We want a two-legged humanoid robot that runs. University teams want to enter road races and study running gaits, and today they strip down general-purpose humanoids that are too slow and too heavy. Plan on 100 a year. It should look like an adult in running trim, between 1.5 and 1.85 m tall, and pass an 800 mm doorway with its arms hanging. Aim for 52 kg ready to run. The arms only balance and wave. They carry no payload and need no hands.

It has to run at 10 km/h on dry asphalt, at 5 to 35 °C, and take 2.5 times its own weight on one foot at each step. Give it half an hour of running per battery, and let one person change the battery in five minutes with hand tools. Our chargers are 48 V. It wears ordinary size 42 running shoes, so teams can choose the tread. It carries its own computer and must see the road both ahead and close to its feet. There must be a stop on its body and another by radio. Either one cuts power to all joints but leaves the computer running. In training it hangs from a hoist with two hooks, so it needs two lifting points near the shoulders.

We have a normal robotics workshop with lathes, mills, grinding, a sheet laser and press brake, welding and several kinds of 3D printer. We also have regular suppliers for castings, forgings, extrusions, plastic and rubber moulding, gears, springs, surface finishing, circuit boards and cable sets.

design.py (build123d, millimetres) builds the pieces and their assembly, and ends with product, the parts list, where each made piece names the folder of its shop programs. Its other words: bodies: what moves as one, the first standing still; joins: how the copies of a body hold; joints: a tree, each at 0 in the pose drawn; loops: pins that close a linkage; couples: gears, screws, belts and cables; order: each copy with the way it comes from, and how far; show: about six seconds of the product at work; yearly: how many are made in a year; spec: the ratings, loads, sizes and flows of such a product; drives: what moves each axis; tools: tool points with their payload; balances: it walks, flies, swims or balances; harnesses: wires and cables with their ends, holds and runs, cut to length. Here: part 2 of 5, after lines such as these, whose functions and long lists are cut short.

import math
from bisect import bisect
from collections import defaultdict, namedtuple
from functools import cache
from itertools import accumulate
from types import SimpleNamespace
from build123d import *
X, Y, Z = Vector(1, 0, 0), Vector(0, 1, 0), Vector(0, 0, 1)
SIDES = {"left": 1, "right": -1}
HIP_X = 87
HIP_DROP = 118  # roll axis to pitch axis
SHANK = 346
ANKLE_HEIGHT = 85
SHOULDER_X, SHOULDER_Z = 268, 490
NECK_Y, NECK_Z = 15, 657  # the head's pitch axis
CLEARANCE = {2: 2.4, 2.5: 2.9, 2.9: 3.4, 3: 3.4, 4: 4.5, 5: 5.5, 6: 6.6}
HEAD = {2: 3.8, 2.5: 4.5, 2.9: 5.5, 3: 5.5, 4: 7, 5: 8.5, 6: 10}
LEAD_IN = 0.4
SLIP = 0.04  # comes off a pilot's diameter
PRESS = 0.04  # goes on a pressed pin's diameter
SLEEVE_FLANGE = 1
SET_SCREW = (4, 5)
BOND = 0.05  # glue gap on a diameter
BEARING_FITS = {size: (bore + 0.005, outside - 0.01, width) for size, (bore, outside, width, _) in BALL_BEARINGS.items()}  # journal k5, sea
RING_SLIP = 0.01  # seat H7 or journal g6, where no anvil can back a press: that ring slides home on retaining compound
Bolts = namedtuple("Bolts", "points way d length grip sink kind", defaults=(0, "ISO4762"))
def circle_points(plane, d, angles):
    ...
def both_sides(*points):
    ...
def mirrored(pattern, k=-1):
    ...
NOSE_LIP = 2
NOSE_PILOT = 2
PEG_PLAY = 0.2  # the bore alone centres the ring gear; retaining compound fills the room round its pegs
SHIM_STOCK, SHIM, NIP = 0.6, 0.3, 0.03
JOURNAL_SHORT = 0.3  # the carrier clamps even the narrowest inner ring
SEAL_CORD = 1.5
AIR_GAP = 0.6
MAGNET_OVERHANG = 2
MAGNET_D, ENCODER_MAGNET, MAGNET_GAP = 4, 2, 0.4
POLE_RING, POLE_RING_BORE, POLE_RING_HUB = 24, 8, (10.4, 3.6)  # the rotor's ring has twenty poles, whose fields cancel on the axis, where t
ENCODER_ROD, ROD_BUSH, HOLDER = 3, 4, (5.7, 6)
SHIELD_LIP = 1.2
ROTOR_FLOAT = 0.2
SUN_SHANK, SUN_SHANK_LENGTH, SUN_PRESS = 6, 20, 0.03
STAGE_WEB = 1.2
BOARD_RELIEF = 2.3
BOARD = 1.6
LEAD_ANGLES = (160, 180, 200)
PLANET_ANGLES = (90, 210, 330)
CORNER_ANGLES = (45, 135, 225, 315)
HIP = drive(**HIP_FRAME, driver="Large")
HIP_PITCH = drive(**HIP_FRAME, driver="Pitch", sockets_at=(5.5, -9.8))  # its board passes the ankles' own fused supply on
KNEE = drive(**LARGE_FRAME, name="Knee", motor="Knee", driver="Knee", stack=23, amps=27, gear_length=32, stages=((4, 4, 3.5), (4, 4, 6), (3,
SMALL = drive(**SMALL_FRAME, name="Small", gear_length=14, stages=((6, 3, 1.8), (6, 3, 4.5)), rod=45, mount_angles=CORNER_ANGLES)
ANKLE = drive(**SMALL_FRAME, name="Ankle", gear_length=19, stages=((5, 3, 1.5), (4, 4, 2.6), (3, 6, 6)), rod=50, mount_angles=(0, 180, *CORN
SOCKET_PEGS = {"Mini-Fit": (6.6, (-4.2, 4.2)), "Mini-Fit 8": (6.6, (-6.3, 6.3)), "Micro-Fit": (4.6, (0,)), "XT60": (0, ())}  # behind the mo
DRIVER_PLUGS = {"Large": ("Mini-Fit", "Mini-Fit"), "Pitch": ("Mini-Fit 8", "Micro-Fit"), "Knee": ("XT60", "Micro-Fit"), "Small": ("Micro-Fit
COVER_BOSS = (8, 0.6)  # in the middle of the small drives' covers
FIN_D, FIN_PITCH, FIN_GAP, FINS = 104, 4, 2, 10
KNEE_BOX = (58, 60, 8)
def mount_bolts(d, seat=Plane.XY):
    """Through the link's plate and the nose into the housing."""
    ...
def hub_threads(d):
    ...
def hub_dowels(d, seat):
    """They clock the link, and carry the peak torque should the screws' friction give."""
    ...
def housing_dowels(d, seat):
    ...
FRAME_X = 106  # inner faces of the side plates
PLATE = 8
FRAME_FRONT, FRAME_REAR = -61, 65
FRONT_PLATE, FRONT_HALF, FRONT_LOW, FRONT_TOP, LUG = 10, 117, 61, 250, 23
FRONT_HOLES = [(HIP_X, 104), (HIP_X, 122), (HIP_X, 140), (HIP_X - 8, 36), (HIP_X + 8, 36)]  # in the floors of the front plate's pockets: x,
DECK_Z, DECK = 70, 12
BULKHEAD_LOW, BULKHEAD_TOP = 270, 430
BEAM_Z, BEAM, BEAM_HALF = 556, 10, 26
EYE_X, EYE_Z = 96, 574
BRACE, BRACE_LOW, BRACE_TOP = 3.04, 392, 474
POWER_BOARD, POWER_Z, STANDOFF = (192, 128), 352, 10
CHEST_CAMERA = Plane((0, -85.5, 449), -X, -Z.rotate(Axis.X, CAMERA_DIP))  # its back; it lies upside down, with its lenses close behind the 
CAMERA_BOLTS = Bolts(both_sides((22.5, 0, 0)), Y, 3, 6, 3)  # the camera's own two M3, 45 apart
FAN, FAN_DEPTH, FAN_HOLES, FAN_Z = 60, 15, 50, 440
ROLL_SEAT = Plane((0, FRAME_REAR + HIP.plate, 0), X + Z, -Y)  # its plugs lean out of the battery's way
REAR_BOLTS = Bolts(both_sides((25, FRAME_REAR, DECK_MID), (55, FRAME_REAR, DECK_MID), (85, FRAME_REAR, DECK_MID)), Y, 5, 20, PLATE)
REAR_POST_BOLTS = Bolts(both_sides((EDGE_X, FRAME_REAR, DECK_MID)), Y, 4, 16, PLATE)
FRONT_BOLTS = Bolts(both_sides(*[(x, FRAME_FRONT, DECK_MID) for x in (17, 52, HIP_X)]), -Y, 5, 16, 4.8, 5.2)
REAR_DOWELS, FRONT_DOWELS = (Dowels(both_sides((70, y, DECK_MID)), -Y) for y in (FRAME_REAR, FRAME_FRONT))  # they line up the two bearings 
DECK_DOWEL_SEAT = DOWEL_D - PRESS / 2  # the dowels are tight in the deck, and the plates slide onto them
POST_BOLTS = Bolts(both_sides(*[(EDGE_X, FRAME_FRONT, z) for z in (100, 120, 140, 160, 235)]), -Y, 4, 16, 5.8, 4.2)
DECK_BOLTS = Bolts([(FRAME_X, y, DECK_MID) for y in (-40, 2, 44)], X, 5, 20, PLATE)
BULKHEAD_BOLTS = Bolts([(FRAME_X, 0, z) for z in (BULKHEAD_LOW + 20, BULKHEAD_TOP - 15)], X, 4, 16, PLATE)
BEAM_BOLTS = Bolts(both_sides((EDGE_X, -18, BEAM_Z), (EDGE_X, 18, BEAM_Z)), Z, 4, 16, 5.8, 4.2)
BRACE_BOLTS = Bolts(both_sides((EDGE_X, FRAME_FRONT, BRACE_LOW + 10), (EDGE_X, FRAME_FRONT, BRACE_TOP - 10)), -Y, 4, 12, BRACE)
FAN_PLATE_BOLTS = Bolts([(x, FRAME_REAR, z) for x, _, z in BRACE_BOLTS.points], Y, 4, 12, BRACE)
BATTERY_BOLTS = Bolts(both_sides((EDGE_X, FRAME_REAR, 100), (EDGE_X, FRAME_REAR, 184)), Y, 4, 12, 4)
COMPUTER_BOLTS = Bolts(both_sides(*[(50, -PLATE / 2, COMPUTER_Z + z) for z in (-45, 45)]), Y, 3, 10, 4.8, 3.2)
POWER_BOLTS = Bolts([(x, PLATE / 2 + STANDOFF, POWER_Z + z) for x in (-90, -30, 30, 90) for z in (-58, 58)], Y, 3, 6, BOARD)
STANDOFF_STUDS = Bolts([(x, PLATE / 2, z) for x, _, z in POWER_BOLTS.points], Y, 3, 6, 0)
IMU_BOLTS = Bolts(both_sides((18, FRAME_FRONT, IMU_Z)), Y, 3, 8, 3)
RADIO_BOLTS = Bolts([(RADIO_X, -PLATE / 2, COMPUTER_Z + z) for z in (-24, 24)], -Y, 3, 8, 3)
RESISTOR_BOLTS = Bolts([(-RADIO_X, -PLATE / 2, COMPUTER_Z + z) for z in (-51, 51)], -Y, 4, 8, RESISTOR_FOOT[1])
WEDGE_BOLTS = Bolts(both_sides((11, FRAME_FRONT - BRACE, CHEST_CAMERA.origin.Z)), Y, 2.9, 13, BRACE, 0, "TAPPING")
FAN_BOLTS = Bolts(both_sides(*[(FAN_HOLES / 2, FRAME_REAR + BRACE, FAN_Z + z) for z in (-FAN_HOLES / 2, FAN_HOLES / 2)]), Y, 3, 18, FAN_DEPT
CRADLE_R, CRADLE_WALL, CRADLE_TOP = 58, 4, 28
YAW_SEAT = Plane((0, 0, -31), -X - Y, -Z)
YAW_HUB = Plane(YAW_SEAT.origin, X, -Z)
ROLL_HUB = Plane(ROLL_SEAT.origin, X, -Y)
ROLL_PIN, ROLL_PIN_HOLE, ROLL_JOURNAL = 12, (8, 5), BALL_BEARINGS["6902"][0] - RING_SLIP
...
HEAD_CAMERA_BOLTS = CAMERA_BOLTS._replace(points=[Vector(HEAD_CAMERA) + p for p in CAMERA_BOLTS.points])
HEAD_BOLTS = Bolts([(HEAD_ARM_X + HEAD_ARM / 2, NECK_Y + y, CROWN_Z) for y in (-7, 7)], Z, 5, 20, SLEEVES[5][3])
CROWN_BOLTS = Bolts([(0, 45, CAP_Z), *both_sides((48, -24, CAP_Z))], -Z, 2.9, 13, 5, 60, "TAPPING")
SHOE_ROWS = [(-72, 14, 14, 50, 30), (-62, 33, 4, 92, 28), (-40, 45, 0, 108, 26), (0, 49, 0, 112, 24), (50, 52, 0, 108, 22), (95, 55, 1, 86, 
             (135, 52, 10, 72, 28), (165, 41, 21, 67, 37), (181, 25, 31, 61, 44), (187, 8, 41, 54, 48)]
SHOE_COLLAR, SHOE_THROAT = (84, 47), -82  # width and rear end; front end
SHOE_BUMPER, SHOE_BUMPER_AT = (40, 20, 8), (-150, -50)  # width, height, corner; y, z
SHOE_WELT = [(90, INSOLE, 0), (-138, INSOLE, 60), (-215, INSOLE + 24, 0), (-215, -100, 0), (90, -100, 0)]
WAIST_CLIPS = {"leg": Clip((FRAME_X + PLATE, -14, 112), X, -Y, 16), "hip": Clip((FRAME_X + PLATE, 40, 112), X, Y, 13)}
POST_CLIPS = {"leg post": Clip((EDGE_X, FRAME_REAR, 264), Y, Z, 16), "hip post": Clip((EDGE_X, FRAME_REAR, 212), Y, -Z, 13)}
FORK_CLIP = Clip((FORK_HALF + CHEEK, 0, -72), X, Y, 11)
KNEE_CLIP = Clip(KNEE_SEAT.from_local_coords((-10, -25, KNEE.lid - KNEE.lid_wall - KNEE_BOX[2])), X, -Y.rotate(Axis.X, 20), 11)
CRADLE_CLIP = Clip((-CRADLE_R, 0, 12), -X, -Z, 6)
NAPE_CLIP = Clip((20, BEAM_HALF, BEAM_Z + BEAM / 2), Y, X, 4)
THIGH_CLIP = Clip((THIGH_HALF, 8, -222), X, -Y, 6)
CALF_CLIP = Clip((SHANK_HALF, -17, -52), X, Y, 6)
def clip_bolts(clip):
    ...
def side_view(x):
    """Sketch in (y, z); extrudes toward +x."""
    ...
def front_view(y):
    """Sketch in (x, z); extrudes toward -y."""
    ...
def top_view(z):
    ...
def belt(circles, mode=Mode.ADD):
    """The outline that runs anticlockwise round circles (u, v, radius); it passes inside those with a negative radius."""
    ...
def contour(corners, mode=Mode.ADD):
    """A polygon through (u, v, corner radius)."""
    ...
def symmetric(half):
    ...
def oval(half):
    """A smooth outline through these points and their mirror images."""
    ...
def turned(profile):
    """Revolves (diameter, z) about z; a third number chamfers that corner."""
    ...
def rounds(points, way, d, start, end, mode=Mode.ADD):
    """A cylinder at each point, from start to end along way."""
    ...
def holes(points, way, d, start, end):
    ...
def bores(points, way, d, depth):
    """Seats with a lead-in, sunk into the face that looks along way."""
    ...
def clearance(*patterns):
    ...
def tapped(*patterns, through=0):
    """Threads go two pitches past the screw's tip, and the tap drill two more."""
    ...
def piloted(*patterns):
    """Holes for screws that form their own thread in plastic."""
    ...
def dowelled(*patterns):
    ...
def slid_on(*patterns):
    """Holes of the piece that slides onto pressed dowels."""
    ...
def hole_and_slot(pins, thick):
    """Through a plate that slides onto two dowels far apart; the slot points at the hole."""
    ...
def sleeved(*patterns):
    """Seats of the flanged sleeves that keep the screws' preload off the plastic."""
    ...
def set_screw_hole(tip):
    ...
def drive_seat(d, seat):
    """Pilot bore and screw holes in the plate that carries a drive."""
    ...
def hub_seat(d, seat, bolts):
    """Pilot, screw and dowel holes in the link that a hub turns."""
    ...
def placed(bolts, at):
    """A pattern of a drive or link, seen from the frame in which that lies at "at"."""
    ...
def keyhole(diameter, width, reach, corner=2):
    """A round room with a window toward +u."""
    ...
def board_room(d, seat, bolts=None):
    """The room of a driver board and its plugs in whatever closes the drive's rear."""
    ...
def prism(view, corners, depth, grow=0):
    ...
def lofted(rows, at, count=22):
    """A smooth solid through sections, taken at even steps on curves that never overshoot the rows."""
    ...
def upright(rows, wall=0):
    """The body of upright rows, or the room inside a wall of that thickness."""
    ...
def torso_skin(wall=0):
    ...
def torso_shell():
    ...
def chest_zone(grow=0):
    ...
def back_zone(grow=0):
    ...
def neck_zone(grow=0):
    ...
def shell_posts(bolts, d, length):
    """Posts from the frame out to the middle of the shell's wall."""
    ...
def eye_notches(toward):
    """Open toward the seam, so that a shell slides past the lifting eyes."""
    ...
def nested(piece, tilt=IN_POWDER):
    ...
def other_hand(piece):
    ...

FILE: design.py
def make_back_cover():
    with BuildPart() as well:
        rounds([STOP_AT.origin], Y, 50, -STOP_PANEL, 30)
        add(torso_skin(SHELL / 2), mode=Mode.INTERSECT)
    with BuildPart() as cover:
        add(torso_shell())
        add(back_zone(), mode=Mode.INTERSECT)
        add(neck_zone(), mode=Mode.SUBTRACT)
        eye_notches(-10)
        add([shell_posts(BACK_BOLTS, 12, 60), well.part])
        clearance(BACK_BOLTS)
        holes([STOP_AT.origin], Y, 45, 0, 30)
        holes([STOP_AT.origin], Y, 16.2, -8, 0)  # 16 mm panel button
        with BuildSketch(front_view(120)):  # air leaves behind the fan and enters at the waist
            with Locations((0, FAN_Z)):
                with GridLocations(0, 8, 1, 7):
                    SlotOverall(64, 4.5)
        extrude(amount=30, mode=Mode.SUBTRACT)
    return cover.part


def make_belly_cover():
    with BuildPart() as rib:  # stiffens the narrow bridge
        with Locations((0, -107, 124)):
            Box(110, 40, 8)
        add(torso_skin(SHELL / 2), mode=Mode.INTERSECT)
    with BuildPart() as cover:
        add(torso_shell())
        add(prism(front_view(FRAME_FRONT + 10), symmetric(BELLY_OUTLINE), 100), mode=Mode.INTERSECT)
        add(chest_zone(SEAM), mode=Mode.SUBTRACT)
        add(prism(side_view(-150), BELLY_TRIM, 300), mode=Mode.SUBTRACT)
        add([rib.part, shell_posts(BELLY_BOLTS, 9, -60)])
        piloted(BELLY_BOLTS)
    return cover.part


def make_neck_cowl():
    with BuildPart() as cowl:
        add(torso_skin())
        add(upright(COWL_ROWS))
        add(torso_skin(SHELL), mode=Mode.SUBTRACT)
        add(upright(COWL_ROWS, SHELL), mode=Mode.SUBTRACT)
        add(neck_zone(-SEAM), mode=Mode.INTERSECT)
        add(shell_posts(COWL_BOLTS, 9, -40))
        piloted(COWL_BOLTS)
        holes([(0, 0, 600)], Z, NECK_D + 3, 0, 30)
        with BuildSketch(front_view(60)):  # the head's cables leave at the nape
            with Locations((0, 575)):
                RectangleRounded(34, 50, 8)
        extrude(amount=32, mode=Mode.SUBTRACT)
    return cowl.part


# ---- Neck and head
def make_neck():
    axis = (0, NECK_Y, NECK_Z)
    foot = NECK_YAW_SEAT.offset(ACTUATOR_OUT - ACTUATOR_PILOT)
    floor = NECK_PITCH_SEAT.origin.X - ACTUATOR_LENGTH
    with BuildPart() as neck:
        rounds([axis], X, BARREL_D, *BARREL)
        fillet(neck.edges().sort_by(Axis.X)[0], 7)
        rounds([foot.origin], Z, NECK_D, 0, 58)
        with BuildSketch(top_view(foot.origin.Z + 58)):
            Circle(NECK_D / 2)
        with BuildSketch(top_view(NECK_Z - 4)):
            with Locations((0, NECK_Y)):
                Ellipse(30, 19)
        loft()
        bores([(BARREL[1], NECK_Y, NECK_Z)], X, ACTUATOR_D + 0.15, BARREL[1] - floor)
        bores([foot.origin], -Z, ACTUATOR_FLANGE + 0.15, ACTUATOR_PILOT)
        holes([axis], X, 18, BARREL[0] + 3, floor)
        sleeved(NECK_BOLTS, BARREL_BOLTS)
        with Locations((floor + 7, NECK_Y + BARREL_D / 2, NECK_Z)):  # the actuator's plug
            Box(12, 14, 18, mode=Mode.SUBTRACT)
    return neck.part


def make_head_arm():
    with BuildPart() as arm:
        with BuildSketch(side_view(HEAD_ARM_X)):
            with Locations((NECK_Y, NECK_Z)):
                belt([(0, 0, BARREL_D / 2), (21, 21, -8), (13, CROWN_Z - NECK_Z, 0), (-13, CROWN_Z - NECK_Z, 0), (-21, 21, -8)])
        extrude(amount=HEAD_ARM)
        rounds([(HEAD_ARM_X, NECK_Y, NECK_Z)], X, BARREL_D - 4, HEAD_ARM, HEAD_ARM_HUB)
        bores([(HEAD_ARM_X, NECK_Y, NECK_Z)], -X, ACTUATOR_FLANGE, ACTUATOR_PILOT)
        clearance(HEAD_ARM_BOLTS)
        tapped(HEAD_BOLTS)
    return arm.part


@cache
def head_shell():
    """An open ring round the face, under a hollow crown."""
    with BuildPart() as room:
        add(upright(HEAD_ROWS[2:], SHELL))
        with Locations((0, BROW_Y + 2.5, CROWN_Z + CROWN_FLOOR)):
            Box(200, 200, 100, align=(Align.CENTER, Align.MIN, Align.MIN), mode=Mode.INTERSECT)
        with Locations((0, NECK_Y, CROWN_Z)):  # a beam across the floor takes the arm's screws
            Box(200, 30, HEAD_BOLTS.grip - SLEEVE_FLANGE, align=(Align.CENTER, Align.CENTER, Align.MIN), mode=Mode.SUBTRACT)
        holes(CROWN_BOLTS.points, Z, 11, -60, 40)
    with BuildPart() as head:
        add(upright(HEAD_ROWS))
        add(prism(side_view(-100), HEAD_CUT, 200), mode=Mode.SUBTRACT)
        with BuildSketch(front_view(20)):
            oval(FACE_WINDOW)
        extrude(amount=140, mode=Mode.SUBTRACT)
        with BuildSketch(front_view(BROW_Y)):
            oval(FACE_RECESS)
        extrude(amount=50, mode=Mode.SUBTRACT)
        add(room.part, mode=Mode.SUBTRACT)
    return head.part


def visor_zone(grow=0):
    lining = prism(side_view(-100), LINING_CUT, 200, grow) & prism(front_view(120), symmetric(LINING_OUTLINE), 250, grow)
    return prism(side_view(-100), VISOR_SEAM, 200, grow) + lining


def make_visor():
    with BuildPart() as visor:
        add(head_shell())
        add(visor_zone(), mode=Mode.INTERSECT)
        holes([(x, BROW_Y, HEAD_CAMERA[2] - 3) for x in LENSES], Y, 10, 0, 4)
        piloted(CROWN_BOLTS)
    return nested(visor.part)


def make_head_frame():
    with BuildPart() as frame:
        add(head_shell())
        add(visor_zone(VISOR_GAP), mode=Mode.SUBTRACT)
        rounds(CROWN_BOLTS.points, Z, 9, -2, 0)
        with Locations((0, HEAD_CAMERA[1], CROWN_Z + 1)):  # carries the camera
            Box(60, HEAD_CAMERA_BOLTS.grip, 24, align=(Align.CENTER, Align.MIN, Align.MIN))
        clearance(CROWN_BOLTS, HEAD_CAMERA_BOLTS)
        sleeved(HEAD_BOLTS)
        holes([(36, 40, CROWN_Z)], Z, 15, 0, 5)  # the camera's cable
    return frame.part


# ---- Shoe
@cache
def shoe_last(wall=0):
    rows = [(ahead + wall * (ahead < 0) - wall * (ahead > 150), wall - half, half - wall, low + wall, top - wall, 2.8, 6, welt) for ahead, half, low, top, welt in SHOE_ROWS]
    return lofted(rows, Plane((0, 0, -ANKLE_HEIGHT), -Y, Z))


def under_insole(rise=0, back=0):
    """All that lies below the shoe's insole, or below its like so far above and behind it."""
    return prism(side_view(-70), [(y + back, z + rise, radius and radius - rise) for y, z, radius in SHOE_WELT], 140)


def make_shoe_sole():
    with BuildPart() as bumper:  # the outsole wraps up over the toe
        with BuildSketch(front_view(SHOE_BUMPER_AT[0])):
            with Locations((0, SHOE_BUMPER_AT[1])):
                RectangleRounded(*SHOE_BUMPER)
        extrude(amount=50)
        add(shoe_last(-1), mode=Mode.INTERSECT)
    with BuildPart() as sole:
        add(shoe_last())
        add(bumper.part)
        add(under_insole(), mode=Mode.INTERSECT)
        sleeved(SOLE_BOLTS)  # drilled with a template
    return sole.part


def make_shoe_upper():
    with BuildPart() as laces:
        with BuildSketch(top_view(-30)):
            for y, slant in ((-97, -12), (-108, 12), (-119, -12), (-130, 0)):
                with Locations((0, y)):
                    SlotOverall(40, 4.5, rotation=slant)
        extrude(amount=70)
        add(shoe_last(-2), mode=Mode.INTERSECT)
    with BuildPart() as upper:
        add(shoe_last())
        add(laces.part)
        add(shoe_last(2.5), mode=Mode.SUBTRACT)
        add(under_insole(), mode=Mode.SUBTRACT)
        with BuildSketch(top_view(-25)):  # collar
            contour(symmetric([(SHOE_COLLAR[0] / 2, SHOE_THROAT, 10), (SHOE_COLLAR[0] / 2, SHOE_COLLAR[1], 24)]))
        extrude(amount=70, mode=Mode.SUBTRACT)
        with BuildSketch(front_view(SHOE_THROAT - 1)):  # tongue
            contour(symmetric([(16, 4, 0), (16, 36, 13)]))
        extrude(amount=6)
        with BuildSketch(front_view(SHOE_THROAT - 13.5)):  # the laces' bow
            for k in SIDES.values():
                with Locations((k * 13, 9)):
                    SlotOverall(34, 13, rotation=k * 25)
                    SlotOverall(27, 6, rotation=k * 25, mode=Mode.SUBTRACT)
            with Locations((0, 4)):
                Circle(5)
        extrude(amount=3)
    return upper.part


def make_foot_former():  # only fills the toe box: the foot plate under it takes the ground's force
    with BuildPart() as former:
        add(shoe_last(3.2))
        with Locations((0, SHOE_THROAT, FORMER_TOP)):
            Box(140, SHOE_THROAT - FORMER_TOE, FORMER_TOP - INSOLE, align=(Align.CENTER, Align.MAX, Align.MAX), mode=Mode.INTERSECT)
        add(under_insole(FOOT_PLATE, FORMER_PLAY), mode=Mode.SUBTRACT)
        with BuildSketch(top_view(INSOLE)):  # room for the keel
            with Locations((0, KEEL_TOE - FORMER_PLAY)):
                Rectangle(KEEL + 2 * (KEEL_FILLET + FORMER_PLAY), -KEEL_TOE, align=(Align.CENTER, Align.MIN))
        extrude(amount=-INSOLE, mode=Mode.SUBTRACT)
        sleeved(FORMER_BOLTS)
    return former.part


# ---- Drive parts, each drawn once for all sizes
def drive_housing(d):
    boss, web, stator = d.seat + 5, d.gear_end - d.web, d.stator + BOND
    fins = [p for z in (FIRST_FIN - i * FIN_PITCH for i in range(FINS * (d is KNEE))) for p in ((d.outside, z), (FIN_D, z), (FIN_D, z - FIN_PITCH + FIN_GAP), (d.outside, z - FIN_PITCH + FIN_GAP))]
    with BuildPart() as housing:
        turned([(d.gear, d.front, LEAD_IN), (d.outside, d.front, LEAD_IN), *fins, (d.outside, d.rear, LEAD_IN), (stator, d.rear, LEAD_IN), (stator, d.stack_start),
                (d.stator - d.rim - 0.6, d.stack_start), (d.stator - d.rim - 0.6, web), (boss, web), (boss, d.front_bearing), (d.seat_fit, d.front_bearing, LEAD_IN),
                (d.seat_fit, d.gear_end - 1), (d.seat - 3, d.gear_end - 1), (d.seat - 3, d.gear_end), (d.gear, d.gear_end)])
        tapped(mount_bolts(d), d.cover_screws)
        if d is KNEE:
            dowelled(housing_dowels(d, Plane.XY))
        else:
            tapped(d.nose_screws)
        holes(ring_pegs(d), Z, d.peg + PEG_PLAY, -d.web, 0)
    return housing.part


def ring_pegs(d):
    return circle_points(top_view(d.gear_end), d.gear - d.peg - 1.5, CORNER_ANGLES)


LIP_FACE = SHIM - NIP - NOSE_LIP


def drive_nose(d):
    pilot = d.pilot - SLIP
    seat = [(d.gear, d.roller_end), (d.roller_outside, d.roller_end, LEAD_IN)] if d.gear > d.roller_outside else []
    with BuildPart() as nose:
        turned([(d.lip, NOSE_PILOT, LEAD_IN), (pilot, NOSE_PILOT, LEAD_IN), (pilot, 0), (d.outside, 0, LEAD_IN), (d.outside, d.front, LEAD_IN), (d.gear, d.front, LEAD_IN), *seat,
                (d.roller_outside, LIP_FACE), (d.lip, LIP_FACE)])
        clearance(mount_bolts(d), d.nose_screws)
    return nose.part


def hub_journal(d):
    """From the seal's groove to the end in the bearing. It stops short, so that the carrier clamps the inner ring."""
    groove, end = d.hub - 2.1, d.roller_end + JOURNAL_SHORT
    return [(d.hub, 1), (groove, 1), (groove, -1), (d.hub, -1), (d.hub, -NOSE_LIP, 0.3), (d.roller_bore, -NOSE_LIP), (d.roller_bore, end, LEAD_IN), (0, end)]


def carrier_seat(d):
    clearance(d.carrier_screws)
    holes(circle_points(top_view(d.roller_end), d.carrier_circle, PLANET_ANGLES), Z, d.carrier_pin + 0.5, 0, d.carrier_pin + 2.1)


def drive_hub(d):
    face, spigot = d.plate + 1, d.spigot - SLIP
    with BuildPart() as hub:
        turned([(0, face + d.spigot_height), (spigot, face + d.spigot_height, LEAD_IN), (spigot, face), (d.hub, face, LEAD_IN), *hub_journal(d)])
        tapped(hub_threads(d))
        dowelled(hub_dowels(d, Plane.XY))
        carrier_seat(d)
    return hub.part


def rotor_shaft(d):
    """Both bearings are pressed up to its shoulders; the front one locates it."""
    drum, shoulder, nose = d.rotor_bore - BOND, d.rear_bearing + d.bearing_width, d.gear_end - 1
    spigot = POLE_RING_BORE - BOND
    with BuildPart() as shaft:
        turned([(SUN_SHANK, nose, 0.3), (d.journal_fit, nose, 0.3), (d.journal_fit, d.front_bearing), (d.journal + 2, d.front_bearing), (d.journal + 2, d.stack_start), (drum, d.stack_start, LEAD_IN),
                (drum, d.collar), (drum + 3, d.collar), (drum + 3, d.collar - 1), (d.journal + 2, d.collar - 1), (d.journal + 2, shoulder), (d.journal_fit, shoulder),
                (d.journal_fit, d.rear_bearing + 0.3), (max(d.journal - 0.6, spigot), d.rear_bearing), *[(spigot, d.rear_bearing)] * (d.journal > POLE_RING_BORE), (spigot, d.tail, 0.3), (SUN_SHANK, d.tail)])
    return shaft.part


def end_shield(d):
    """It slides over the rotor's rear bearing; the seat's floor stands clear, so that the ring finds its own depth."""
    boss, lip = d.rear_bearing + d.bearing_width, d.rear_bearing - SHIELD_LIP
    seat, floor = d.seat + RING_SLIP, d.rear_bearing - ROTOR_FLOAT
    with BuildPart() as shield:
        turned([(seat, boss, LEAD_IN), (d.seat + 5, boss), (d.seat + 5, d.rear + 1), (d.stator, d.rear + 1), (d.stator, d.rear), (d.outside, d.rear), (d.outside, d.board),
                (POLE_RING + 2, d.board), (POLE_RING + 2, lip), (d.seat - 3, lip), (d.seat - 3, floor), (seat, floor)])
        with BuildSketch(top_view(d.board)) as relief:  # room for the pins under the board, round its screw pads
            keyhole(d.board_d + 1, d.window, d.outside * 0.7)
            for angle in d.board_angles:
                with PolarLocations(d.board_d / 2, 1, angle):
                    SlotCenterToCenter(6.5, 5, mode=Mode.SUBTRACT)
            rim = [v for v in relief.vertices() if abs(math.hypot(v.X, v.Y) - (d.board_d + 1) / 2) < 0.001 and abs(v.Y) > d.window / 2 + 3]
            fillet(rim, 2.6)
        extrude(amount=BOARD_RELIEF, mode=Mode.SUBTRACT)
        holes(circle_points(top_view(d.board), d.lead_circle, LEAD_ANGLES), Z, d.lead + 1.5, 0, 8)
        clearance(d.cover_screws)
        tapped(d.board_screws, through=d.rear + 1 - d.board)
    return shield.part


def drive_cover(d, box=None):
    ledge, top, crown = d.rear - d.cover_screws.grip, d.lid - d.lid_wall, (d.outside + d.stator) / 2 - HEAD[d.cover_screws.d] - 1
    with BuildPart() as cover:
        turned([(0, d.board), (d.outside, d.board), (d.outside, ledge), (crown, ledge), (crown, top), (0, top)])
        board_room(d, Plane.XY)
        if d is SMALL:
            rounds([(0, 0, top)], -Z, COVER_BOSS[0], 0, COVER_BOSS[1])
        if box:  # the ribbed block adds cooling surface
            with BuildSketch(top_view(top)):
                RectangleRounded(*box[:2], 8)
            extrude(amount=-box[2])
            with BuildSketch(top_view(top - box[2])):
                with GridLocations(0, 9, 1, 5):
                    Rectangle(box[0] + 2, 5.5)
            extrude(amount=box[2] - 3, mode=Mode.SUBTRACT)
            clip = placed(clip_bolts(KNEE_CLIP), KNEE_SEAT.location.inverse())
            tapped(clip._replace(points=[(p.X, k * p.Y, p.Z) for p in clip.points for k in SIDES.values()]), through=box[2] + d.lid_wall)  # one for each leg
    return cover.part


def driver_board(d):
    """Parts face away from the motor, so the board lies upside down in the drive."""
    with BuildPart() as board:
        with BuildSketch():
            keyhole(d.board_d, d.window - 1, d.tongue)
        extrude(amount=BOARD)
        holes([(p.X, p.Y, 0) for p in d.board_screws.points], Z, d.board_screws.d + 0.2, 0, BOARD)
        holes(circle_points(Plane.XY, d.lead_circle, LEAD_ANGLES), Z, d.lead, 0, BOARD)
        for y, plug in zip(d.sockets.values(), DRIVER_PLUGS[d.driver]):
            behind, beside = SOCKET_PEGS[plug]
            for aside in beside:
                holes([(d.tongue - behind, y + aside, 0)], Z, 3, 0, BOARD)
    return board.part


def motor_stack(d):
    with BuildPart() as stack:
        turned([(d.stator_bore, d.stack_start), (d.stator, d.stack_start), (d.stator, d.stack_end), (d.stator_bore, d.stack_end)])
        with Locations((0, 0, d.stack_start - d.stack / 2)):
            with PolarLocations(d.stator_bore / 2, 18):
                Box(2.4, 1.2, d.stack, mode=Mode.SUBTRACT)
    return stack.part


def motor_windings(d):
    outer, inner = d.stator - 2 * d.rim, d.stator_bore + 2.6
    with BuildPart() as windings:
        for root, tip in ((d.stack_start, d.stack_start + d.winding), (d.stack_end, d.stack_end - d.winding)):
            turned([(inner, root), (outer, root), (outer, tip, 1.2), (inner, tip, 1.2)])
    return windings.part


def motor_rotor(d):
    outer, length = d.stator_bore - 2 * AIR_GAP, d.stack + 2 * MAGNET_OVERHANG
    with BuildPart() as rotor:
        with Locations((0, 0, d.stack_start - d.stack / 2)):
            Cylinder(outer / 2, length)
            Cylinder(d.rotor_bore / 2, length, mode=Mode.SUBTRACT)
            with PolarLocations(outer / 2, 20):
                Box((outer - d.rotor_bore) * 0.55, 0.5, length, mode=Mode.SUBTRACT)
    return rotor.part


def ring_gear(d):
    bore, lip = d.gear_bore, d.roller_circle + 3
    with BuildPart() as ring:
        turned([(lip, d.roller_end), (d.gear, d.roller_end, 0.3), (d.gear, d.gear_end, 0.5), (d.gear - 2 * d.peg - 4, d.gear_end), (d.gear - 2 * d.peg - 4, d.gear_end + 1),
                (bore, d.gear_end + 1), (bore, d.roller_end - 1), (lip, d.roller_end - 1)])
        rounds(ring_pegs(d), Z, d.peg + BOND, 0.2 - d.web, 0)  # bedded in retaining compound, so that they have no play when the torque turns round
    return ring.part


def stage_wheels(d, ratio):
    """The diameters of a stage's sun and planets, less their teeth."""
    sun = d.gear_bore / (ratio - 1)
    return sun - 0.6, (d.gear_bore - sun) / 2 - 0.6


def planet_carrier(d):
    """With its three drive pins."""
    z = d.gear_end + 1.5
    with BuildPart() as carrier:
        for n, (ratio, count, width) in enumerate(d.stages):
            sun, planet = stage_wheels(d, ratio)
            rounds(circle_points(Plane.XY, sun + planet + 1.2, range(0, 360, 360 // count)), Z, planet, z, z + width)
            if n:
                rounds([(0, 0, 0)], Z, sun, z, z + width)
            rounds([(0, 0, z + width)], Z, d.gear_bore - 2.6, 0, STAGE_WEB)
            plate, z = z + width, z + width + STAGE_WEB
        turned([(0, d.roller_end), (d.roller_circle - 2, d.roller_end), (d.roller_circle - 2, d.roller_end - 1.5), (d.gear_bore - 2.6, d.roller_end - 1.5), (d.gear_bore - 2.6, z), (0, z)])
        rounds(circle_points(top_view(d.roller_end), d.carrier_circle, PLANET_ANGLES), Z, d.carrier_pin + 0.5 - SLIP / 2, 0, d.carrier_pin)
        holes(d.carrier_screws.points, Z, d.carrier_screws.d, plate - d.roller_end, 0)
        holes([(0, 0, 0)], Z, ENCODER_ROD + BOND, plate, d.roller_end)  # the encoder rod is bonded in with activator and retaining compound
        holes([(0, 0, 0)], Z, ENCODER_ROD + 0.4, d.gear_end, plate)
    return carrier.part


def sun_gear(d):
    """Its shank is pressed into the rotor's drum, and is free under the thin journal."""
    (ratio, _, width), bore, shank, neck = d.stages[0], ENCODER_ROD + 0.4, SUN_SHANK + SUN_PRESS, SUN_SHANK - SLIP
    wheel, low, shoulder = stage_wheels(d, ratio)[0], d.gear_end + 1.3, d.gear_end - 1
    with BuildPart() as sun:
        turned([(bore, low + width), (wheel, low + width), (wheel, low), (SUN_SHANK + 1.5, low), (SUN_SHANK + 1.5, shoulder), (neck, shoulder), (neck, d.front_bearing), (shank, d.front_bearing),
                (shank, shoulder - SUN_SHANK_LENGTH, 0.3), (bore, shoulder - SUN_SHANK_LENGTH)])
    return sun.part


def make_rotor_encoder_magnet():
    hub, length = POLE_RING_HUB
    with BuildPart() as ring:
        turned([(POLE_RING_BORE, 0), (POLE_RING, 0), (POLE_RING, ENCODER_MAGNET), (hub, ENCODER_MAGNET), (hub, length), (POLE_RING_BORE, length)])
    return ring.part


def make_magnet_holder():
    """Centres the output's magnet on the rod that comes back from the carrier."""
    (outside, length), pocket, bore = HOLDER, MAGNET_D + 2 * BOND, ENCODER_ROD + 2 * BOND
    with BuildPart() as holder:
        turned([(pocket, 0), (outside, 0), (outside, length), (bore, length), (bore, ENCODER_MAGNET), (pocket, ENCODER_MAGNET)])
    return holder.part


def roller_outer_ring(d):
    track, v, width, outside = d.roller_circle + 0.5, d.roller * 0.707, d.roller_width, d.roller_outside
    with BuildPart() as ring:
        turned([(track, 0), (outside, 0, width * 0.05), (outside, width * 0.48), (outside - 0.8, width * 0.48), (outside - 0.8, width * 0.52), (outside, width * 0.52),
                (outside, width, width * 0.05), (track, width), (track, width / 2 + v), (track + 2 * v, width / 2), (track, width / 2 - v)])
    return ring.part


def roller_inner_ring(d):
    land, v, width = d.roller_circle - 0.5, d.roller * 0.707, d.roller_width
    with BuildPart() as ring:
        turned([(d.roller_bore, 0, width * 0.05), (land, 0), (land, width / 2 - v), (d.roller_circle, width / 2 - v), (d.roller_circle + 2 * v, width / 2), (d.roller_circle, width / 2 + v),
                (land, width / 2 + v), (land, width), (d.roller_bore, width, width * 0.05)])
    return ring.part


def hub_seal(d):
    with BuildPart() as seal:
        Torus((d.hub - 2.1 + SEAL_CORD) / 2, SEAL_CORD / 2)
    return seal.part


def make_hip_housing():
    return drive_housing(HIP)


def make_knee_housing():
    return drive_housing(KNEE)


def make_small_housing():
    return drive_housing(SMALL)


def make_ankle_housing():
    return drive_housing(ANKLE)


def make_large_nose():
    return drive_nose(HIP)


def make_small_nose():
    """The arms use four of its six screw holes."""
    return drive_nose(ANKLE)


def make_large_hub():
    return drive_hub(HIP)


def make_small_hub():
    return drive_hub(SMALL)


def make_hip_rotor_shaft():
    return rotor_shaft(HIP)


def make_knee_rotor_shaft():
    return rotor_shaft(KNEE)


def make_small_rotor_shaft():
    return rotor_shaft(SMALL)


def make_large_end_shield():
    return end_shield(HIP)


def make_small_end_shield():
    return end_shield(SMALL)


def make_hip_cover():
    return drive_cover(HIP)


def make_knee_cover():
    return drive_cover(KNEE, KNEE_BOX)


def make_small_cover():
    return drive_cover(SMALL)


def make_large_driver_board():
    return driver_board(HIP)


def make_pitch_driver_board():
    return driver_board(HIP_PITCH)


def make_knee_driver_board():
    return driver_board(KNEE)


def make_small_driver_board():
    return driver_board(SMALL)

# ---- Pelvis and torso frame
def make_pelvis_front_plate():
    face, (_, seat, width) = FRAME_FRONT - FRONT_PLATE, BEARING_FITS["6902"]
    pivots = both_sides((HIP_X, face, 0))
    with BuildPart() as plate:
        with BuildSketch(front_view(FRAME_FRONT)):
            contour(symmetric([(HIP_X - LUG, FRONT_LOW, 8), (HIP_X - LUG, -LUG, 16), (HIP_X + LUG, -LUG, 16), (HIP_X + LUG, FRONT_LOW - 14, 8), (FRONT_HALF, FRONT_LOW, 8), (FRONT_HALF, FRONT_TOP, 8)]))
            with Locations((0, 165)):
                RectangleRounded(104, 66, 10, mode=Mode.SUBTRACT)
        extrude(amount=FRONT_PLATE)
        with BuildSketch(front_view(face + 5)):
            with Locations((39, 101), (-39, 101)):
                RectangleRounded(70, 26, 7)
            with Locations((90, 122), (-90, 122), (90, 192), (-90, 192)):
                RectangleRounded(20, 60, 7)
            with Locations((HIP_X, 43), (-HIP_X, 43)):
                RectangleRounded(28, 34, 7)
        extrude(amount=5, mode=Mode.SUBTRACT)
        bores(pivots, -Y, seat, width)
        holes(pivots, Y, round(seat) - 4, 0, FRONT_PLATE)
        clearance(FRONT_BOLTS, POST_BOLTS, WAIST_BOLTS, BELLY_BOLTS)
        tapped(IMU_BOLTS, through=FRONT_PLATE)
        hole_and_slot(FRONT_DOWELS, FRONT_PLATE)  # cut with the bearings' seats
        holes(both_sides(*[(x, face, z) for x, z in FRONT_HOLES]), Y, CLEARANCE[5], 0, FRONT_PLATE)
    return plate.part


def make_pelvis_rear_plate():
    reach = HIP_X + DRUM_R
    with BuildPart() as plate:
        with BuildSketch(front_view(FRAME_REAR + PLATE)):
            contour(symmetric([(HIP_X - DRUM_R, 64, 8), (HIP_X - DRUM_R, -DRUM_R, 49), (reach, -DRUM_R, 49), (reach, 20, 49), (FRONT_HALF, 60, 20), (FRONT_HALF, DECK_Z + DECK, 3)]))
        extrude(amount=PLATE)
        for x in (-HIP_X, HIP_X):
            drive_seat(HIP, Plane(Pos(x, 0, 0) * ROLL_SEAT.location))
        clearance(REAR_BOLTS, REAR_POST_BOLTS)
        hole_and_slot(REAR_DOWELS, PLATE)  # cut with the drives' pilots
    return plate.part


def make_pelvis_deck():
    with BuildPart() as deck:
        with BuildSketch(top_view(DECK_Z)):
            with Locations((0, (FRAME_FRONT + FRAME_REAR) / 2)):
                Rectangle(2 * FRAME_X, FRAME_REAR - FRAME_FRONT)
        extrude(amount=DECK)
        with BuildSketch(top_view(DECK_Z + 4)):
            with Locations((0, (FRAME_FRONT + FRAME_REAR) / 2)):
                with GridLocations(60, 47, 3, 2):
                    RectangleRounded(54, 41, 8)
        extrude(amount=DECK, mode=Mode.SUBTRACT)
        tapped(REAR_BOLTS, FRONT_BOLTS, DECK_BOLTS, mirrored(DECK_BOLTS))
        dowelled(*[pins._replace(d=DECK_DOWEL_SEAT) for pins in (REAR_DOWELS, FRONT_DOWELS)])
    return deck.part


def make_side_plate():
    """All its holes go through or lie in its middle plane, so one plate serves both sides."""
    with BuildPart() as plate:
        with BuildSketch(side_view(FRAME_X)):
            contour([(FRAME_FRONT, DECK_Z, 0), (FRAME_REAR, DECK_Z, 0), (FRAME_REAR, 505, 20), (BEAM_HALF, BEAM_Z, 0), (-BEAM_HALF, BEAM_Z, 0), (FRAME_FRONT, 505, 20)])
            for y, z, wide, high in ((2, 152, 84, 44), (2, 240, 84, 68), (2, 352, 84, 98)):
                with Locations((y, z)):
                    RectangleRounded(wide, high, 12, mode=Mode.SUBTRACT)
        extrude(amount=PLATE)
        with BuildSketch(Plane((FRAME_X, 0, SHOULDER_Z), -Z, X)):
            belt([(0, 0, SMALL.outside / 2 + 1), (31, -17, -4), (56, -7, 7), (56, 7, 7), (31, 17, -4)])
        extrude(amount=PLATE, mode=Mode.SUBTRACT)
        clearance(DECK_BOLTS, BULKHEAD_BOLTS, MOUNT_BOLTS)
        tapped(POST_BOLTS, REAR_POST_BOLTS, BATTERY_BOLTS, BEAM_BOLTS, BRACE_BOLTS, FAN_PLATE_BOLTS, BACK_BOLTS, *[clip_bolts(clip) for clip in POST_CLIPS.values()])
        tapped(FLANK_BOLTS, *[clip_bolts(clip) for clip in WAIST_CLIPS.values()], through=PLATE)
    return plate.part


def make_bulkhead():
    with BuildPart() as plate:
        with BuildSketch(front_view(PLATE / 2)):
            contour(symmetric([(FRAME_X, BULKHEAD_LOW, 0), (FRAME_X, BULKHEAD_TOP, 0)]))
            with Locations((0, POWER_Z)):
                RectangleRounded(130, 60, 12, mode=Mode.SUBTRACT)
        extrude(amount=PLATE)
        clearance(COMPUTER_BOLTS)
        tapped(BULKHEAD_BOLTS, mirrored(BULKHEAD_BOLTS))
        tapped(STANDOFF_STUDS, RADIO_BOLTS, RESISTOR_BOLTS, through=PLATE)
    return plate.part


def make_top_beam():
    eyes = both_sides((EYE_X, 0, EYE_Z))
    with BuildPart() as beam:
        with BuildSketch(top_view(BEAM_Z)):
            RectangleRounded(2 * (FRAME_X + PLATE + 2), 2 * BEAM_HALF, 5)
        extrude(amount=BEAM)
        rounds(eyes, Z, 20, BEAM_Z - EYE_Z, 0)
        tapped(Bolts(eyes, Z, 8, 13, 0), through=EYE_Z - BEAM_Z)
        bores([(0, 0, BEAM_Z)], -Z, ACTUATOR_D + 0.1, NECK_YAW_SEAT.origin.Z - BEAM_Z)
        holes([(0, 0, BEAM_Z)], Z, ACTUATOR_FLANGE + 1, 0, BEAM)
        tapped(clip_bolts(NAPE_CLIP), mirrored(clip_bolts(NAPE_CLIP)))
        clearance(BEAM_BOLTS, NECK_YAW_BOLTS, COWL_BOLTS)
    return beam.part


def make_chest_brace():
    with BuildPart() as brace:
        with BuildSketch(front_view(FRAME_FRONT)):
            contour(symmetric([(FRONT_HALF, BRACE_LOW, 5), (FRONT_HALF, BRACE_TOP, 5), (90, BRACE_TOP + 16, 20)]))
            with Locations((58, 444), (-58, 444)):
                RectangleRounded(64, 60, 6, mode=Mode.SUBTRACT)
        extrude(amount=BRACE)
        clearance(BRACE_BOLTS, CHEST_BOLTS, WEDGE_BOLTS)
    return brace.part


def make_camera_wedge():
    low, high = (CHEST_CAMERA.from_local_coords(Z * k * 14) for k in (-1, 1))
    with BuildPart() as wedge:
        with BuildSketch(side_view(0)):
            contour([(high.Y, high.Z, 0), (low.Y, low.Z, 0), (FRAME_FRONT - BRACE, low.Z, 0), (FRAME_FRONT - BRACE, high.Z, 0)])
        extrude(amount=28, both=True)
        clearance(placed(CAMERA_BOLTS._replace(sink=30), CHEST_CAMERA.location))
        piloted(WEDGE_BOLTS)
    return wedge.part


def make_fan_plate():
    with BuildPart() as plate:
        with BuildSketch(front_view(FRAME_REAR + BRACE)):
            contour(symmetric([(96, 407, 5), (96, BRACE_LOW, 5), (FRONT_HALF, BRACE_LOW, 5), (FRONT_HALF, BRACE_TOP, 5)]))
            with Locations((0, FAN_Z)):
                Circle((FAN - 3) / 2, mode=Mode.SUBTRACT)
            with Locations((68, FAN_Z), (-68, FAN_Z)):
                RectangleRounded(56, 44, 8, mode=Mode.SUBTRACT)
        extrude(amount=BRACE)
        clearance(FAN_PLATE_BOLTS)
        tapped(FAN_BOLTS, through=BRACE)
    return plate.part


def make_power_board():
    with BuildPart() as board:
        with BuildSketch():
            Rectangle(*POWER_BOARD)
        extrude(amount=BOARD)
        holes([(x, z - POWER_Z, 0) for x, _, z in POWER_BOLTS.points], Z, 3.2, 0, BOARD)
    return board.part


# ---- Hip
def make_hip_cradle():
    floor, inner, rear, front = YAW_SEAT.origin.Z, CRADLE_R - CRADLE_WALL, FRAME_REAR - 1, FRAME_FRONT + 1
    with BuildPart() as cradle:
        with BuildSketch(top_view(floor - HIP.plate)):
            belt([(0, 0, CRADLE_R), (26, rear - 6, 6), (-26, rear - 6, 6), (0, 0, CRADLE_R), (-22, front + 6, 6), (22, front + 6, 6)])
        extrude(amount=CRADLE_TOP - floor + HIP.plate)
        with BuildSketch(top_view(floor)):
            wall = rear - CRADLE_BOLTS.grip
            belt([(0, 0, inner), (25, wall - 10, 10), (-25, wall - 10, 10), (0, 0, inner), (-21, -39.5, 10), (21, -39.5, 10)])
        extrude(amount=CRADLE_TOP - floor, mode=Mode.SUBTRACT)
        drive_seat(HIP, YAW_SEAT)
        hub_seat(HIP, ROLL_HUB, CRADLE_BOLTS)
        tapped(clip_bolts(CRADLE_CLIP), mirrored(clip_bolts(CRADLE_CLIP)), through=CRADLE_WALL + 1)
        bores([(0, front, 0)], -Y, ROLL_PIN, 12)
        holes([(p.X, front, p.Z) for p in CRADLE_BOLTS.points], Y, 7, 0, 14)  # a driver reaches the hub's screws through these
    return cradle.part


def make_roll_pin():
    journal, width = ROLL_JOURNAL, BEARING_FITS["6902"][2]
    collar = FRONT_PLATE + 1 - width
    with BuildPart() as pin:
        turned([(0, -10), (ROLL_PIN + PRESS, -10, LEAD_IN), (ROLL_PIN + PRESS, 0), (18, 0), (18, collar), (journal, collar), (journal, collar + width, LEAD_IN), (0, collar + width)])
        holes([(0, 0, collar + width)], Z, ROLL_PIN_HOLE[0], -ROLL_PIN_HOLE[1], 0)
    return pin.part


def make_fork_bridge():
    low = FORK_TOP - BRIDGE
    with BuildPart() as bridge:
        with BuildSketch(front_view(FORK_DEPTH)):
            with BuildLine():
                Polyline((8 - FORK_HALF, low), (-FORK_HALF, low), (-FORK_HALF, FORK_TOP), (FORK_HALF, FORK_TOP), (FORK_HALF, low), (FORK_HALF - 8, low))
                ThreePointArc((FORK_HALF - 8, low), (0, low + ARCH), (8 - FORK_HALF, low))
            make_face()
        extrude(amount=2 * FORK_DEPTH)
        hub_seat(HIP, YAW_HUB, BRIDGE_BOLTS)
        tapped(CHEEK_BOLTS, mirrored(CHEEK_BOLTS))
        dowelled(CHEEK_DOWELS, mirrored(CHEEK_DOWELS))
    return bridge.part


def cheek_outline():
    belt([(CHEEK_TOP - 3, FORK_TOP - 3, 3), (3 - CHEEK_TOP, FORK_TOP - 3, 3), (0, -HIP_DROP, CHEEK_R)])


def make_inner_cheek():
    with BuildPart() as cheek:
        with BuildSketch(side_view(-FORK_HALF - CHEEK)):
            cheek_outline()
        extrude(amount=CHEEK)
        hub_seat(HIP, PITCH_HUB, PITCH_BOLTS)
        clearance(mirrored(CHEEK_BOLTS))
        slid_on(mirrored(CHEEK_DOWELS))
    return cheek.part


def make_outer_cheek():
    seat, width = CHEEK_SEAT, BEARING_FITS["6804"][2]
    with BuildPart() as cheek:
        with BuildSketch(side_view(FORK_HALF)):
            cheek_outline()
            with Locations((0, -HIP_DROP)):
                Circle(round(seat) / 2 - 2, mode=Mode.SUBTRACT)
        extrude(amount=CHEEK)
        bores([(FORK_HALF, 0, -HIP_DROP)], -X, seat, width)
        clearance(CHEEK_BOLTS)
        slid_on(CHEEK_DOWELS)
        tapped(clip_bolts(FORK_CLIP), through=CHEEK)
    return cheek.part


# ---- Thigh
KNEE_ROOM = [(-60, KNEE_WINDOW, 0), (-60, -330, 0), (80, -330, 0)]
DRUM_ROOM = [(-60, -42, 0), (60, -28, 0), (60, 60, 0), (-60, 60, 0)]  # blunts the walls where they run out on the drum
CALF_ROOM = [(26, -240, 10), (80, -280, 0)]  # the upper ankle drive folds in here


@cache
def make_left_inner_thigh():
    floor, cheek = THIGH_WALL - THIGH_HALF, KNEE_CHEEK - THIGH_HALF
    crank_room = [(80, -183, 0), (39, -183, 5), (39, -168, 5), (57, -156, 8), (60, -115, 30), (40, -69, 8), (-31, -69, 8), (-38.5, -128, 200)]
    (y, z), boss = KNEE_DRIVE, KNEE_CAP / 2 + 3
    spine = [(y - boss, -165, 6), (y - boss, z + boss, boss - 1), (y + boss, z + boss, boss - 1), (y + boss, z - 14, 20), (CALF_ROOM[0][0], z - 26, 20)]  # carries the crank's second bearing
    with BuildPart() as half:
        with BuildSketch(side_view(-THIGH_HALF)):
            belt(THIGH_OUTLINE)
        extrude(amount=THIGH_HALF + THIGH_SPLIT)
        holes([PITCH_SEAT.origin], X, 2 * DRUM_R + 1, 0, 60)
        add(prism(side_view(PITCH_SEAT.origin.X), DRUM_ROOM, 60), mode=Mode.SUBTRACT)
        with BuildSketch(side_view(cheek)):  # room for crank and link, open toward the knee
            contour([*crank_room, (-38.5, KNEE_WINDOW, 0), *KNEE_ROOM])
        extrude(amount=60, mode=Mode.SUBTRACT)
        with BuildSketch(side_view(floor)):
            contour([*crank_room, (-38.5, -165, 8), *spine, *CALF_ROOM])
        extrude(amount=cheek - floor, mode=Mode.SUBTRACT)
        with BuildSketch(side_view(cheek)):
            belt([(y, z, 7) for _, y, z in (THIGH_BOLTS.points[-1], THIGH_DOWELS.points[-1])])
        extrude(amount=THIGH_SPLIT - cheek)
        with BuildSketch(front_view(-30)):  # slots in the front wall
            with Locations(*[(THIGH_VENT_X, z) for z in THIGH_VENT_Z]):
                SlotOverall(*THIGH_VENT)
        extrude(amount=20, mode=Mode.SUBTRACT)
        drive_seat(HIP, PITCH_SEAT)
        knee_cap_seat(KNEE_CAP_SEATS["inner"])
        knee_cap_seat(KNEE_CAP_SEATS["crank"])
        clearance(THIGH_BOLTS)
        slid_on(THIGH_DOWELS)
    return half.part


def knee_cap_seat(seat):
    holes([seat.origin], seat.z_dir, KNEE_CAP + 0.5, 0, KNEE_CAP_FLANGE)
    bores([seat.origin], seat.z_dir, KNEE_CAP_PILOT, KNEE_CHEEK)
    tapped(placed(KNEE_CAP_BOLTS, seat.location), through=KNEE_CHEEK)


@cache
def make_left_outer_thigh():
    floor, cheek, (journal, _, width) = THIGH_HALF - THIGH_WALL, THIGH_HALF - KNEE_CHEEK, BEARING_FITS["6804"]
    with BuildPart() as half:
        with BuildSketch(side_view(THIGH_SPLIT)):
            belt(THIGH_OUTLINE)
        extrude(amount=THIGH_HALF - THIGH_SPLIT)
        rounds([(0, 0, 0)], X, round(journal) + 3, THIGH_HALF, FORK_HALF)
        rounds([(FORK_HALF, 0, 0)], X, journal, 0, width)  # trunnion
        chamfer(half.edges().sort_by(Axis.X)[-1], LEAD_IN)
        with BuildSketch(PITCH_SEAT):  # room for the drum and, behind it, for its plugs
            keyhole(2 * DRUM_R + 1, HIP.window, HIP.outside)
        extrude(amount=HIP.board, mode=Mode.SUBTRACT)
        add(prism(side_view(PITCH_SEAT.origin.X), DRUM_ROOM, -HIP.board), mode=Mode.SUBTRACT)
        board_room(HIP, PITCH_SEAT)
        with BuildSketch(side_view(THIGH_SPLIT)):
            contour([(-38, -176, 7), (-38, KNEE_WINDOW, 0), *KNEE_ROOM, (80, -183, 0), (22, -183, 7), (20, -203, 6), (6, -203, 6), (4, -183, 7)])
        extrude(amount=cheek - THIGH_SPLIT, mode=Mode.SUBTRACT)
        with BuildSketch(side_view(cheek)):
            contour([*CALF_ROOM, (80, -183, 0), (CALF_ROOM[0][0], -183, 10)])
        extrude(amount=floor - cheek, mode=Mode.SUBTRACT)
        flange = KNEE_SEAT.offset(KNEE.front).origin
        bores([(THIGH_HALF, *KNEE_DRIVE)], X, KNEE.outside + 1, THIGH_HALF - flange.X)
        bores([flange], X, KNEE.roller_outside, LIP_FACE - KNEE.front)
        bores([(THIGH_SPLIT, *KNEE_DRIVE)], -X, KNEE.lip, KNEE.plate - LIP_FACE)  # the crank's seal runs here
        clearance(mount_bolts(KNEE, KNEE_SEAT))
        knee_cap_seat(KNEE_CAP_SEATS["outer"])
        tapped(THIGH_BOLTS, clip_bolts(THIGH_CLIP))
        dowelled(THIGH_DOWELS)
        slid_on(housing_dowels(KNEE, KNEE_SEAT))
    return half.part


def make_right_inner_thigh():
    return other_hand(make_left_inner_thigh())


def make_right_outer_thigh():
    return other_hand(make_left_outer_thigh())


CRANK_ROOT, CRANK_END, CRANK_BORE = KNEE_SEAT.origin.X - CRANK_FACE, KNEE_SEAT.origin.X + SHANK_HALF, KNEE_BUSH_LENGTH - 0.5
CRANK_PIN_AT = Plane((0, CRANK, CRANK_END), Y, -Z)
LEVER = (-CRANK * math.sin(math.radians(CRANK_LEAD)), CRANK * math.cos(math.radians(CRANK_LEAD)))
LEVER_PIN_AT = Plane((-SHANK_HALF, *LEVER), (0, *LEVER), X)


def pin_lock(pin):
    """Where a set screw's tip stands in the groove of a link's pin."""
    return Plane(pin.from_local_coords((PIN_GROOVE / 2, 0, PIN_SEAT / 2)), pin.z_dir, pin.x_dir)


def knee_crank_blank():
    """As it leaves the lathe."""
    swing = 2 * (CRANK + LINK_EYE) + 1
    with BuildPart() as blank:
        turned([(0, CRANK_END), (swing, CRANK_END), (swing, CRANK_ROOT), (KNEE.hub, CRANK_ROOT), *hub_journal(KNEE)])
        bores([(0, 0, CRANK_END)], Z, KNEE_BUSH, CRANK_BORE)
    return blank.part


def make_knee_crank():
    """The drive's hub and a forked crank in one, borne at both ends; in its drive's frame"""
    near, far = (KNEE_SEAT.origin.X - x for x in LINK_SLOT[::-1])
    with BuildPart() as crank:
        turned([(0, CRANK_ROOT), (KNEE.hub, CRANK_ROOT), *hub_journal(KNEE)])
        with BuildSketch(top_view(CRANK_ROOT)):
            belt([(0, 0, KNEE.hub / 2 + 0.7), (0, CRANK, LINK_EYE)])
        extrude(amount=CRANK_END - CRANK_ROOT)
        with BuildSketch(top_view(near)):  # the link lies on one side of the web in the left leg, on the other in the right
            tip = CRANK - (LINK_HALF + 1.5) / math.sin(math.radians(LINK_ANGLE))
            spread = (tip + KNEE.hub) * math.tan(math.radians(LINK_ANGLE))
            Circle(CRANK + LINK_EYE + 1)
            contour([(0, tip, 0), (-spread, -KNEE.hub, 0), (spread, -KNEE.hub, 0)], Mode.SUBTRACT)
        extrude(amount=far - near, mode=Mode.SUBTRACT)
        bores([CRANK_PIN_AT.origin], Z, LINK_PIN, CRANK_END - CRANK_ROOT)
        set_screw_hole(pin_lock(CRANK_PIN_AT))
        bores([(0, 0, CRANK_END)], Z, KNEE_BUSH, CRANK_BORE)
        carrier_seat(KNEE)
    return crank.part


def make_knee_link():
    waist, neck = LINK_HALF + 10, 16.5
    with BuildPart() as link:
        with BuildSketch():
            belt([(0, 0, LINK_EYE), (neck, -waist, -10), (LINK_LENGTH - neck, -waist, -10), (LINK_LENGTH, 0, LINK_EYE), (LINK_LENGTH - neck, waist, -10), (neck, waist, -10)])
        extrude(amount=-LINK_THICK)
        bores([(0, 0, 0), (LINK_LENGTH, 0, 0)], Z, LINK_PIN + 2, LINK_THICK)
    return link.part


def make_crank_pin():
    """For both ends of the link. It is pushed in by hand and bedded in the inner lug with retaining compound; a set screw stands in its groove."""
    d, land = LINK_PIN - SLIP / 2, (PIN_SEAT - SET_SCREW[0]) / 2
    with BuildPart() as pin:
        turned([(0, 0), (d, 0, LEAD_IN), (d, land), (PIN_GROOVE, land), (PIN_GROOVE, PIN_SEAT - land), (d, PIN_SEAT - land), (d, PIN_LENGTH, LEAD_IN), (0, PIN_LENGTH)])
    return pin.part


def make_knee_cap():
    """A flanged stub axle; z = 0 is the flange's seat."""
    journal, width = KNEE_AXLE - SLIP, KNEE_BUSH_LENGTH + 0.5
    shoulder, pilot = KNEE_CAP_FLANGE - KNEE_CHEEK + 0.2, KNEE_CAP_PILOT - SLIP
    with BuildPart() as cap:
        turned([(10, KNEE_CAP_FLANGE), (KNEE_CAP, KNEE_CAP_FLANGE, LEAD_IN), (KNEE_CAP, 0), (pilot, 0), (pilot, shoulder, 0.3), (journal, shoulder), (journal, shoulder - width, LEAD_IN), (10, shoulder - width)])
        clearance(KNEE_CAP_BOLTS)
    return cap.part


# ---- Shank and foot
@cache
def make_left_shank_head():
    waist = (CALF_HIGH + CALF_LOW) / 2
    with BuildPart() as head:
        with BuildSketch(side_view(-SHANK_HALF)):
            belt([(*LEVER, LINK_EYE + 1), (0, CALF_HIGH, CALF), (-44, waist, -20), (0, CALF_LOW, CALF), (-27, SHANK_JOINT + 2, 2), (CALF - 6, SHANK_JOINT + 6, 6), (0, CALF_LOW, CALF),
                  (44, waist, -20), (0, CALF_HIGH, CALF), (50, -38, -30), (0, 0, 24)])
        extrude(amount=2 * SHANK_HALF)
        with BuildSketch(front_view(40)):  # the link swings in this slot
            with Locations((sum(LINK_SLOT) / 2, 15)):
                RectangleRounded(LINK_SLOT[1] - LINK_SLOT[0], 90, 5)
        extrude(amount=80, mode=Mode.SUBTRACT)
        with BuildSketch(front_view(CALF_SLOT_Y)):  # a shallow slot across the front, between the two drives
            with Locations((0, waist)):
                SlotOverall(*CALF_SLOT)
        extrude(amount=10, mode=Mode.SUBTRACT)
        for k in (-1, 1):
            bores([(k * SHANK_HALF, 0, 0)], X * k, KNEE_BUSH, SHANK_HALF)
        bores([LEVER_PIN_AT.origin], -X, LINK_PIN, PIN_LENGTH + 0.5)
        holes([LEVER_PIN_AT.origin], X, 8.5, 0, 2 * SHANK_HALF)  # to drive the pin out
        set_screw_hole(pin_lock(LEVER_PIN_AT))
        for at in ANKLE_SEATS.values():
            rounds([at.origin], at.z_dir, ANKLE.outside + 4, 0, ANKLE.plate)
            holes([at.origin], at.z_dir, ANKLE.outside + 1, -2 * SHANK_HALF, 0)
            drive_seat(ANKLE, at)
        tapped(SHIN_BOLTS, clip_bolts(CALF_CLIP))
        dowelled(SHIN_DOWELS)
    return head.part


def make_right_shank_head():
    return other_hand(make_left_shank_head())


def make_shin():
    top, fork, tip = SHANK_JOINT - SHIN_FLANGE, LUG_FACE + ANKLE_LUG, -SHANK - SHIN_HALF
    with BuildPart() as shin:
        with BuildSketch(side_view(-30)):
            contour(symmetric([(28, SHANK_JOINT, 0), (28, top, 0), (SHIN_HALF, top, 0), (SHIN_HALF, tip, SHIN_HALF - 0.5)]))
        extrude(amount=60)
        with BuildSketch(front_view(30)):
            contour(symmetric([(LUG_FACE, 36 - SHANK, 8), (LUG_FACE, tip, 0), (fork, tip, 0), (fork, 38 - SHANK, 20), (17, 56 - SHANK, 20), (29, top - 12, 40), (29, SHANK_JOINT, 0)]))
        extrude(amount=60, mode=Mode.INTERSECT)
        with BuildSketch(front_view(SHIN_HALF)):  # hollow from behind
            belt([(0, top - 28, 21), (0, 64 - SHANK, 12)])
        extrude(amount=2 * SHIN_HALF - 4, mode=Mode.SUBTRACT)
        holes([(0, 0, -SHANK)], X, ANKLE_PIN + 2, -fork, fork)
        clearance(SHIN_BOLTS)
        slid_on(SHIN_DOWELS)
    return shin.part


def make_ankle_crank():
    """In its drive's frame."""
    face = ANKLE.plate + 1
    boss = (ANKLE_CRANK, 0, face - ANKLE_CRANK_BOSS)
    with BuildPart() as crank:
        with BuildSketch(top_view(face)):
            belt([(0, 0, 16), (ANKLE_CRANK, 0, 9.5)])
        extrude(amount=ANKLE_CRANK_THICK)
        rounds([boss], Z, SPACER_D + 5, 0, ANKLE_CRANK_BOSS)
        bores([boss], -Z, SPACER_D, SPACER_SEAT)
        holes([boss], Z, BALL_BOLT.d, 0, ANKLE_CRANK_BOSS + ANKLE_CRANK_THICK)
        hub_seat(ANKLE, Plane.XY, ANKLE_CRANK_BOLTS)
    return crank.part


def rod_stations(level):
    """From the upper ball's centre: the rod's two tips, and the length of each thread."""
    return ROD_END - ROD_ENGAGED, ROD_LENGTH[level] - ROD_END + ROD_ENGAGED, ROD_ENGAGED + JAM_NUT + 3


def ankle_rod(level):
    start, end, thread = rod_stations(level)
    with BuildPart() as rod:
        turned([(0, start), (6, start, 0.7), (6, start + thread + 2), (ROD_D, start + thread + 2), (ROD_D, end - thread - 2), (6, end - thread - 2), (6, end, 0.7), (0, end)])
    return rod.part


def make_upper_ankle_rod():
    return ankle_rod("upper")


def make_lower_ankle_rod():
    return ankle_rod("lower")
